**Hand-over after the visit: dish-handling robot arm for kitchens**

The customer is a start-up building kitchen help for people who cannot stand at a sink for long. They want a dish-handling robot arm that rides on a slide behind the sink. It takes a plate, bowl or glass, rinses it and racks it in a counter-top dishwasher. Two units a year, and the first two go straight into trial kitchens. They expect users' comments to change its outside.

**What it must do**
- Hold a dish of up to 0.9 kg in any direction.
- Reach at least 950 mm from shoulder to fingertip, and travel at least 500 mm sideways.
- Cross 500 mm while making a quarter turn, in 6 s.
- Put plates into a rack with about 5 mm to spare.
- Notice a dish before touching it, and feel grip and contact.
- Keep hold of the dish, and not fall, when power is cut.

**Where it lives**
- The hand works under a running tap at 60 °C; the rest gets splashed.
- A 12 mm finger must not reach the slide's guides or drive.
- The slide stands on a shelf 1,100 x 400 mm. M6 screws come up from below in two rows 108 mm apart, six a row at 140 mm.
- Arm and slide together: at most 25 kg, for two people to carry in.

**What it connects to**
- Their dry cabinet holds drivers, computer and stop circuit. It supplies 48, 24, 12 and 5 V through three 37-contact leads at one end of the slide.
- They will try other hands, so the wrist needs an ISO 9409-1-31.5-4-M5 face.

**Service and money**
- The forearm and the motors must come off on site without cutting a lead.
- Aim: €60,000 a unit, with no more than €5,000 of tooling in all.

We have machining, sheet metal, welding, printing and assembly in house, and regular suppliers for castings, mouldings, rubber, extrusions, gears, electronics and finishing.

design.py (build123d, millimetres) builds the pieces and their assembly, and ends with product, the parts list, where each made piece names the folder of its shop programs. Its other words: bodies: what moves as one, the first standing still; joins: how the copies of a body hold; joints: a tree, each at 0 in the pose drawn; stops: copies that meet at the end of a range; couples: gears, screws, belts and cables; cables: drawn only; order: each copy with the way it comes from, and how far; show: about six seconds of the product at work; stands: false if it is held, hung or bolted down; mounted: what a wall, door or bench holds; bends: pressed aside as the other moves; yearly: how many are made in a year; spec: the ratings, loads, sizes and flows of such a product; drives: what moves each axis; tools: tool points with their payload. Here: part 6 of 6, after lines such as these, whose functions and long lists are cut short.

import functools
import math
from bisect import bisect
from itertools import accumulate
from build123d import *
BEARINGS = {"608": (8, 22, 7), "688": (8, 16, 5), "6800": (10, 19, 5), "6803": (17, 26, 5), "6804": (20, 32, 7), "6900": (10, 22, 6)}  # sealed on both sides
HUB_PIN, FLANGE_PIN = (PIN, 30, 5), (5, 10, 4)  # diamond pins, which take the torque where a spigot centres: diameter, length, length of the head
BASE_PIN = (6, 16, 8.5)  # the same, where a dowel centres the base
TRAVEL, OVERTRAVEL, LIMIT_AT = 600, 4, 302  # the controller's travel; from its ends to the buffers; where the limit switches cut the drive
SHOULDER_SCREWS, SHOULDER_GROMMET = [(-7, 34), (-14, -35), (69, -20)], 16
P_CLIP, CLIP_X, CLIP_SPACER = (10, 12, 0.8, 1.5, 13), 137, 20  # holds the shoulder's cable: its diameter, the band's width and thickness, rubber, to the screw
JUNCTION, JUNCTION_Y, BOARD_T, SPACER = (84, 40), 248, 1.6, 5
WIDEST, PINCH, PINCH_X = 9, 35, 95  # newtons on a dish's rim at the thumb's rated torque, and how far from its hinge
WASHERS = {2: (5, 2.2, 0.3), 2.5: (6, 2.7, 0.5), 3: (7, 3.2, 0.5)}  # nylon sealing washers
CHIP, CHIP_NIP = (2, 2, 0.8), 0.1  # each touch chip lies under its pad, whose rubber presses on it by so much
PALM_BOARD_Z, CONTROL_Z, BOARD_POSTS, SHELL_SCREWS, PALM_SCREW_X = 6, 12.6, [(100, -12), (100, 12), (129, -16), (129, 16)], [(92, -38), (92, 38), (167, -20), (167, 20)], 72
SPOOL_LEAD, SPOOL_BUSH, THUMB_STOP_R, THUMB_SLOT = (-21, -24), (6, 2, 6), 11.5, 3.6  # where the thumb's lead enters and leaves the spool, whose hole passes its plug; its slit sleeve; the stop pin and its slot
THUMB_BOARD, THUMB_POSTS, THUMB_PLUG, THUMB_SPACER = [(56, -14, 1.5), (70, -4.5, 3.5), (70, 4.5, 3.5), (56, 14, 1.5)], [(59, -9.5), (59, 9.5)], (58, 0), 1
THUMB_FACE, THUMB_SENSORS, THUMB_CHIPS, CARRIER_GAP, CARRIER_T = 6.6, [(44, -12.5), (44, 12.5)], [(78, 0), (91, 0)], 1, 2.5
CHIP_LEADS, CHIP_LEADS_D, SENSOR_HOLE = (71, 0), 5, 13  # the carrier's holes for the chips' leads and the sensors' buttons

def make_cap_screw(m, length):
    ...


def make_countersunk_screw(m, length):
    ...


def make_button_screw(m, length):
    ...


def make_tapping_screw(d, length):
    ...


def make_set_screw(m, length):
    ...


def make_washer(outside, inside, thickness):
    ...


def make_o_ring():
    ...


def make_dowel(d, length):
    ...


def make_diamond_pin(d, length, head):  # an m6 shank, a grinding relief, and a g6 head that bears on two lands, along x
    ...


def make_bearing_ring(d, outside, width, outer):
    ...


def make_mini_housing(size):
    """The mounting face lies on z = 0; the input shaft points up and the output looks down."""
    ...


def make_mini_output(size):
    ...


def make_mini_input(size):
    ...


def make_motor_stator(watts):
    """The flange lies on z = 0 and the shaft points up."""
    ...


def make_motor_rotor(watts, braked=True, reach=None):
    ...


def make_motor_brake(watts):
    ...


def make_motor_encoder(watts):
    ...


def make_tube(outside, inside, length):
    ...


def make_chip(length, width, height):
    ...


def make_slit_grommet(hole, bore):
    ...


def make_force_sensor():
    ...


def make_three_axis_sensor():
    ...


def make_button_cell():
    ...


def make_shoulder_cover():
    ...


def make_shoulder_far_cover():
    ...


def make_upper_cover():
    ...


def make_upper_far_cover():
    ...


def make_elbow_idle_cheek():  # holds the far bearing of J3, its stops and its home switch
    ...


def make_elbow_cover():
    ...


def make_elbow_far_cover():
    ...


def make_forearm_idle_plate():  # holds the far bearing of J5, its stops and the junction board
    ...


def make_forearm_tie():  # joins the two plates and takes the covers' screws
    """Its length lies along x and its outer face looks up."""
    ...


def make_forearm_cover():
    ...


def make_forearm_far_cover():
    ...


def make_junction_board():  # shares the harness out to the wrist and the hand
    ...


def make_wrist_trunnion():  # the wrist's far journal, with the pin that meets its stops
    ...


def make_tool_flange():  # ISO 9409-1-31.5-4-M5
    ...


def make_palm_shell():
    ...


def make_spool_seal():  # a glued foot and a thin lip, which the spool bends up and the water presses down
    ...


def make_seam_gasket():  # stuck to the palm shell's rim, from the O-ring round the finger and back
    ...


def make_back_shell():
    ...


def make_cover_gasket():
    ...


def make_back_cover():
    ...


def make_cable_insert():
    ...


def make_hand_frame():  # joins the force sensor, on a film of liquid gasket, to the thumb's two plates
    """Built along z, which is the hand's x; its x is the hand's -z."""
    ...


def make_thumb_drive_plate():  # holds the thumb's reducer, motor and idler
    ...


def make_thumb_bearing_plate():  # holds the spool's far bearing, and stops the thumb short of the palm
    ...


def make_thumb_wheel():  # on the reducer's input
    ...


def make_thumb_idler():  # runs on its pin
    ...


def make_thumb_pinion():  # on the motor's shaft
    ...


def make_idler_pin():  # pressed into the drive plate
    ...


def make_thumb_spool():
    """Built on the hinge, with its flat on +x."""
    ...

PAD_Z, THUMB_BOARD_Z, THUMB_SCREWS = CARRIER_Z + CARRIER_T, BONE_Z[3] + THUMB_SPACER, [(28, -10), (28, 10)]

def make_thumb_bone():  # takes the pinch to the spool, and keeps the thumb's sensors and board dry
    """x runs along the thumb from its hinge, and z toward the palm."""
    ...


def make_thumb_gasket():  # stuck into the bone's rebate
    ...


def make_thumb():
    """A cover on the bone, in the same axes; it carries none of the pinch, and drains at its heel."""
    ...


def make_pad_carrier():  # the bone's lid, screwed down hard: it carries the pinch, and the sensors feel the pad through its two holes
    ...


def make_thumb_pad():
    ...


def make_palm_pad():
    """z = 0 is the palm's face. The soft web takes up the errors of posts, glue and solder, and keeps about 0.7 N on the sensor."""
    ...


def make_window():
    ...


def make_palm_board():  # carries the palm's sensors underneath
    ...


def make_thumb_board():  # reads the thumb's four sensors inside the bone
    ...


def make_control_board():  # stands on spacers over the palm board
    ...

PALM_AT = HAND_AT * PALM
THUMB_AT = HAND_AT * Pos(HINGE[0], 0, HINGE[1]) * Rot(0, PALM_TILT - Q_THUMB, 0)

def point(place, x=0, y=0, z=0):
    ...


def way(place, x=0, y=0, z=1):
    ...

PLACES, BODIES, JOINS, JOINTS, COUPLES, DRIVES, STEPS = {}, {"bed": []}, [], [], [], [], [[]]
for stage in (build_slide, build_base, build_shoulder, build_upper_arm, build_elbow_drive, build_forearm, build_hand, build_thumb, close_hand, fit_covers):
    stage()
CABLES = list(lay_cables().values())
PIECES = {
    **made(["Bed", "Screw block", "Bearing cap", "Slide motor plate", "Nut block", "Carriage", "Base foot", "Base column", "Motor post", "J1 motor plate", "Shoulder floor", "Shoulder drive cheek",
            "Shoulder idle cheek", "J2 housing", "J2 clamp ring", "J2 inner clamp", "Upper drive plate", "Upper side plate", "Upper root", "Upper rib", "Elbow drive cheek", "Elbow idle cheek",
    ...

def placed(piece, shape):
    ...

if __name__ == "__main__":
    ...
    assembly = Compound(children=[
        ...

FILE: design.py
        *placed("Wrist trunnion", make_wrist_trunnion()),  # Wrist trunnion
        *placed("Forearm tie", make_forearm_tie()),  # Forearm tie
        *placed("Forearm idle plate", make_forearm_idle_plate()),  # Forearm idle plate
        *placed("Bearing 6800 inner ring", make_bearing_ring(*BEARINGS["6800"], False)),  # Bearing 6800 inner ring
        *placed("Bearing 6800 outer ring", make_bearing_ring(*BEARINGS["6800"], True)),  # Bearing 6800 outer ring
        *placed("Spacer 3x5", make_tube(6, 3.2, SPACER)),  # Spacer 3x5
        *placed("Junction board", make_junction_board()),  # Junction board
        *placed("Elbow idle cheek", make_elbow_idle_cheek()),  # Elbow idle cheek
        *placed("Bearing 6803 inner ring", make_bearing_ring(*BEARINGS["6803"], False)),  # Bearing 6803 inner ring
        *placed("Bearing 6803 outer ring", make_bearing_ring(*BEARINGS["6803"], True)),  # Bearing 6803 outer ring
        *placed("Tool flange", make_tool_flange()),  # Tool flange
        *placed("Force sensor", make_force_sensor()),  # Force sensor
        *placed("Hand frame", make_hand_frame()),  # Hand frame
        *placed("Collar seal", make_o_ring()),  # Collar seal
        *placed("Thumb drive plate", make_thumb_drive_plate()),  # Thumb drive plate
        *placed("Thumb reducer housing", make_mini_housing(8)),  # Thumb reducer housing
        *placed("Thumb reducer output", make_mini_output(8)),  # Thumb reducer output
        *placed("Thumb reducer input", make_mini_input(8)),  # Thumb reducer input
        *placed("Motor 5 W stator", make_motor_stator(5)),  # Motor 5 W stator
        *placed("Motor 5 W rotor", make_motor_rotor(5)),  # Motor 5 W rotor
        *placed("Motor 5 W brake", make_motor_brake(5)),  # Motor 5 W brake
        *placed("Motor 5 W encoder", make_motor_encoder(5)),  # Motor 5 W encoder
        *placed("Thumb wheel", make_thumb_wheel()),  # Thumb wheel
        *placed("Thumb pinion", make_thumb_pinion()),  # Thumb pinion
        *placed("Thumb idler", make_thumb_idler()),  # Thumb idler
        *placed("Idler pin", make_idler_pin()),  # Idler pin
        *placed("Thumb spool", make_thumb_spool()),  # Thumb spool
        *placed("Spool bush", make_washer(*SPOOL_BUSH)),  # Spool bush
        *placed("Thumb bearing plate", make_thumb_bearing_plate()),  # Thumb bearing plate
        *placed("Palm shell", make_palm_shell()),  # Palm shell
        *placed("Window", make_window()),  # Window
        *placed("Spool seal", make_spool_seal()),  # Spool seal
        *placed("Seam gasket", make_seam_gasket()),  # Seam gasket
        *placed("Palm pad", make_palm_pad()),  # Palm pad
        *placed("Palm board", make_palm_board()),  # Palm board
        *placed("Pressure sensor", make_button_cell()),  # Pressure sensor
        *placed("Proximity sensor", make_chip(4, 3, 3)),  # Proximity sensor
        *placed("Touch chip", make_chip(*CHIP)),  # Touch chip
        *placed("Spacer 2x5", make_tube(5, 2.4, CONTROL_Z - PALM_BOARD_Z - BOARD_T)),  # Spacer 2x5
        *placed("Control board", make_control_board()),  # Control board
        *placed("Sealing washer M2", make_washer(*WASHERS[2])),  # Sealing washer M2
        *placed("Sealing washer M2.5", make_washer(*WASHERS[2.5])),  # Sealing washer M2.5
        *placed("Sealing washer M3", make_washer(*WASHERS[3])),  # Sealing washer M3
        *placed("Back shell", make_back_shell()),  # Back shell
        *placed("Cover gasket", make_cover_gasket()),  # Cover gasket
        *placed("Back cover", make_back_cover()),  # Back cover
        *placed("Cable insert", make_cable_insert()),  # Cable insert
        *placed("Thumb bone", make_thumb_bone()),  # Thumb bone
        *placed("Thumb", make_thumb()),  # Thumb
        *placed("Three-axis sensor", make_three_axis_sensor()),  # Three-axis sensor
        *placed("Spacer 2x1", make_tube(4, 2.2, THUMB_SPACER)),  # Spacer 2x1
        *placed("Thumb board", make_thumb_board()),  # Thumb board
        *placed("Thumb gasket", make_thumb_gasket()),  # Thumb gasket
        *placed("Pad carrier", make_pad_carrier()),  # Pad carrier
        *placed("Thumb bush", make_tube(CHIP_LEADS_D, 3.6, CARRIER_T)),  # Thumb bush
        *placed("Thumb pad", make_thumb_pad()),  # Thumb pad
        *placed("Shoulder cover", make_shoulder_cover()),  # Shoulder cover
        *placed("Shoulder grommet", make_slit_grommet(SHOULDER_GROMMET, P_CLIP[0])),  # Shoulder grommet
        *placed("Shoulder far cover", make_shoulder_far_cover()),  # Shoulder far cover
        *placed("Upper far cover", make_upper_far_cover()),  # Upper far cover
        *placed("Upper cover", make_upper_cover()),  # Upper cover
        *placed("Elbow cover", make_elbow_cover()),  # Elbow cover
        *placed("Elbow far cover", make_elbow_far_cover()),  # Elbow far cover
        *placed("Forearm cover", make_forearm_cover()),  # Forearm cover
        *placed("Forearm far cover", make_forearm_far_cover()),  # Forearm far cover
        *placed("Cap screw M4x16", make_cap_screw(4, 16)),  # Cap screw M4x16
        *placed("Cap screw M3x16", make_cap_screw(3, 16)),  # Cap screw M3x16
        *placed("Dowel 4x12", make_dowel(4, 12)),  # Dowel 4x12
        *placed("Cap screw M3x10", make_cap_screw(3, 10)),  # Cap screw M3x10
        *placed("Cap screw M4x45", make_cap_screw(4, 45)),  # Cap screw M4x45
        *placed("Cap screw M4x20", make_cap_screw(4, 20)),  # Cap screw M4x20
        *placed("Cap screw M4x12", make_cap_screw(4, 12)),  # Cap screw M4x12
        *placed("Dowel 6x16", make_dowel(6, 16)),  # Dowel 6x16
        *placed("Diamond pin 6x16", make_diamond_pin(*BASE_PIN)),  # Diamond pin 6x16
        *placed("Button screw M3x6", make_button_screw(3, 6)),  # Button screw M3x6
        *placed("Button screw M3x12", make_button_screw(3, 12)),  # Button screw M3x12
        *placed("Cap screw M4x14", make_cap_screw(4, 14)),  # Cap screw M4x14
        *placed("Countersunk screw M3x8", make_countersunk_screw(3, 8)),  # Countersunk screw M3x8
        *placed("Cap screw M3x20", make_cap_screw(3, 20)),  # Cap screw M3x20
        *placed("Set screw M3x3", make_set_screw(3, 3)),  # Set screw M3x3
        *placed("Cap screw M4x25", make_cap_screw(4, 25)),  # Cap screw M4x25
        *placed("Tapping screw 2.9x9.5", make_tapping_screw(2.9, 9.5)),  # Tapping screw 2.9x9.5
        *placed("Tapping screw 2.9x13", make_tapping_screw(2.9, 13)),  # Tapping screw 2.9x13
        *placed("Cap screw M8x20", make_cap_screw(8, 20)),  # Cap screw M8x20
        *placed("Button screw M3x16", make_button_screw(3, 16)),  # Button screw M3x16
        *placed("Button screw M3x10", make_button_screw(3, 10)),  # Button screw M3x10
        *placed("Countersunk screw M3x12", make_countersunk_screw(3, 12)),  # Countersunk screw M3x12
        *placed("Countersunk screw M3x20", make_countersunk_screw(3, 20)),  # Countersunk screw M3x20
        *placed("Diamond pin 3x30", make_diamond_pin(*HUB_PIN)),  # Diamond pin 3x30
        *placed("Dowel 3x24", make_dowel(3, 24)),  # Dowel 3x24
        *placed("Dowel 4x8", make_dowel(4, 8)),  # Dowel 4x8
        *placed("Cap screw M6x40", make_cap_screw(6, 40)),  # Cap screw M6x40
        *placed("Set screw M4x6", make_set_screw(4, 6)),  # Set screw M4x6
        *placed("Cap screw M4x30", make_cap_screw(4, 30)),  # Cap screw M4x30
        *placed("Set screw M3x12", make_set_screw(3, 12)),  # Set screw M3x12
        *placed("Dowel 5x16", make_dowel(5, 16)),  # Dowel 5x16
        *placed("Button screw M4x6", make_button_screw(4, 6)),  # Button screw M4x6
        *placed("Countersunk screw M4x12", make_countersunk_screw(4, 12)),  # Countersunk screw M4x12
        *placed("Dowel 4x20", make_dowel(4, 20)),  # Dowel 4x20
        *placed("Cap screw M3x25", make_cap_screw(3, 25)),  # Cap screw M3x25
        *placed("Cap screw M2x6", make_cap_screw(2, 6)),  # Cap screw M2x6
        *placed("Cap screw M2.5x10", make_cap_screw(2.5, 10)),  # Cap screw M2.5x10
        *placed("Cap screw M3x8", make_cap_screw(3, 8)),  # Cap screw M3x8
        *placed("Set screw M3x6", make_set_screw(3, 6)),  # Set screw M3x6
        *placed("Cap screw M2x8", make_cap_screw(2, 8)),  # Cap screw M2x8
        *placed("Set screw M3x4", make_set_screw(3, 4)),  # Set screw M3x4
        *placed("Cap screw M2.5x8", make_cap_screw(2.5, 8)),  # Cap screw M2.5x8
        *placed("Cap screw M2x5", make_cap_screw(2, 5)),  # Cap screw M2x5
        *placed("Dowel 3x12", make_dowel(3, 12)),  # Dowel 3x12
        *placed("Dowel 5x24", make_dowel(5, 24)),  # Dowel 5x24
        *placed("Cap screw M3x12", make_cap_screw(3, 12)),  # Cap screw M3x12
        *placed("Diamond pin 5x10", make_diamond_pin(*FLANGE_PIN)),  # Diamond pin 5x10
        *placed("Cap screw M5x10", make_cap_screw(5, 10)),  # Cap screw M5x10
        *placed("Cap screw M5x30", make_cap_screw(5, 30)),  # Cap screw M5x30
        *placed("Cap screw M2x10", make_cap_screw(2, 10)),  # Cap screw M2x10
        *placed("Set screw M2x3", make_set_screw(2, 3)),  # Set screw M2x3
        *placed("Cap screw M2.5x20", make_cap_screw(2.5, 20)),  # Cap screw M2.5x20
        *placed("Tapping screw 2.2x13", make_tapping_screw(2.2, 13)),  # Tapping screw 2.2x13
        *placed("Button screw M2.5x8", make_button_screw(2.5, 8)),  # Button screw M2.5x8
        *placed("Tapping screw 2.2x9.5", make_tapping_screw(2.2, 9.5)),  # Tapping screw 2.2x9.5
        *placed("Button screw M2.5x12", make_button_screw(2.5, 12)),  # Button screw M2.5x12
        *placed("Button screw M3x8", make_button_screw(3, 8)),  # Button screw M3x8
        *placed("Cap screw M3x14", make_cap_screw(3, 14)),  # Cap screw M3x14
        *placed("Button screw M3x20", make_button_screw(3, 20)),  # Button screw M3x20
        *placed("Button screw M3x4", make_button_screw(3, 4)),  # Button screw M3x4
        *placed("Button screw M3x25", make_button_screw(3, 25)),  # Button screw M3x25
    ])

product = {
    "name": "Kitchen assist robot: dish-handling arm",
    "yearly": 2,
    "pieces": PIECES,
    "bodies": BODIES,
    "joins": JOINS,
    "joints": sorted(JOINTS, key=lambda j: ["bed", "base", "shoulder", "upper arm", "yoke", "forearm", "wrist", "hand"].index(j["on"])),
    "stops": [{"joint": "slide", "at": TRAVEL / 2 + OVERTRAVEL, "between": ["Carriage-1", "Buffer-1"]}, {"joint": "slide", "at": -TRAVEL / 2 - OVERTRAVEL, "between": ["Carriage-1", "Buffer-2"]}],
    "couples": COUPLES,
    "bends": [["Spool seal-1", "Thumb spool-1"]],  # the seal's lip
    "drives": DRIVES,
    "tools": [{"on": "Palm shell-1", "at": point(PALM_AT, 135, 0, -3), "payload_kg": 0.9}],
    "cables": CABLES,
    "order": STEPS[0],
    "stands": False,  # the bed is bolted down from below with twelve M6 screws, which belong to the counter
    "mounted": ["Bed-1"],
    "show": [
        {"move": {"thumb": -55, "slide": -220, "J1": 30, "J2": 22, "J3": -8, "J4": -38, "J5": -12, "J6": 60}, "seconds": 1.6},
        {"move": {"thumb": 0}, "seconds": 0.6},
        {"move": {"slide": 0, "J1": 15, "J2": 0, "J3": -15, "J4": 20, "J5": -60, "J6": -60}, "seconds": 1.4},
        {"move": {"slide": 250, "J1": -25, "J2": 25, "J3": -20, "J4": 0, "J5": 0, "J6": 0}, "seconds": 1.4},
        {"move": {"thumb": -50}, "seconds": 0.5},
        {"move": {"thumb": 0, "slide": 0, "J1": 0, "J2": 0, "J3": 0}, "seconds": 1.2},
    ],
    "spec": {"grams": 11300 + 8500, "volts": 48,
             "loads": [{"on": "Palm shell-1", "newtons": PINCH, "way": way(PALM_AT), "at": point(PALM_AT, 128, 0, 0)},
                       {"on": "Pad carrier-1", "newtons": PINCH, "way": way(THUMB_AT, 0, 0, -1), "at": point(THUMB_AT, PINCH_X, 0, PAD_Z)}]},
}
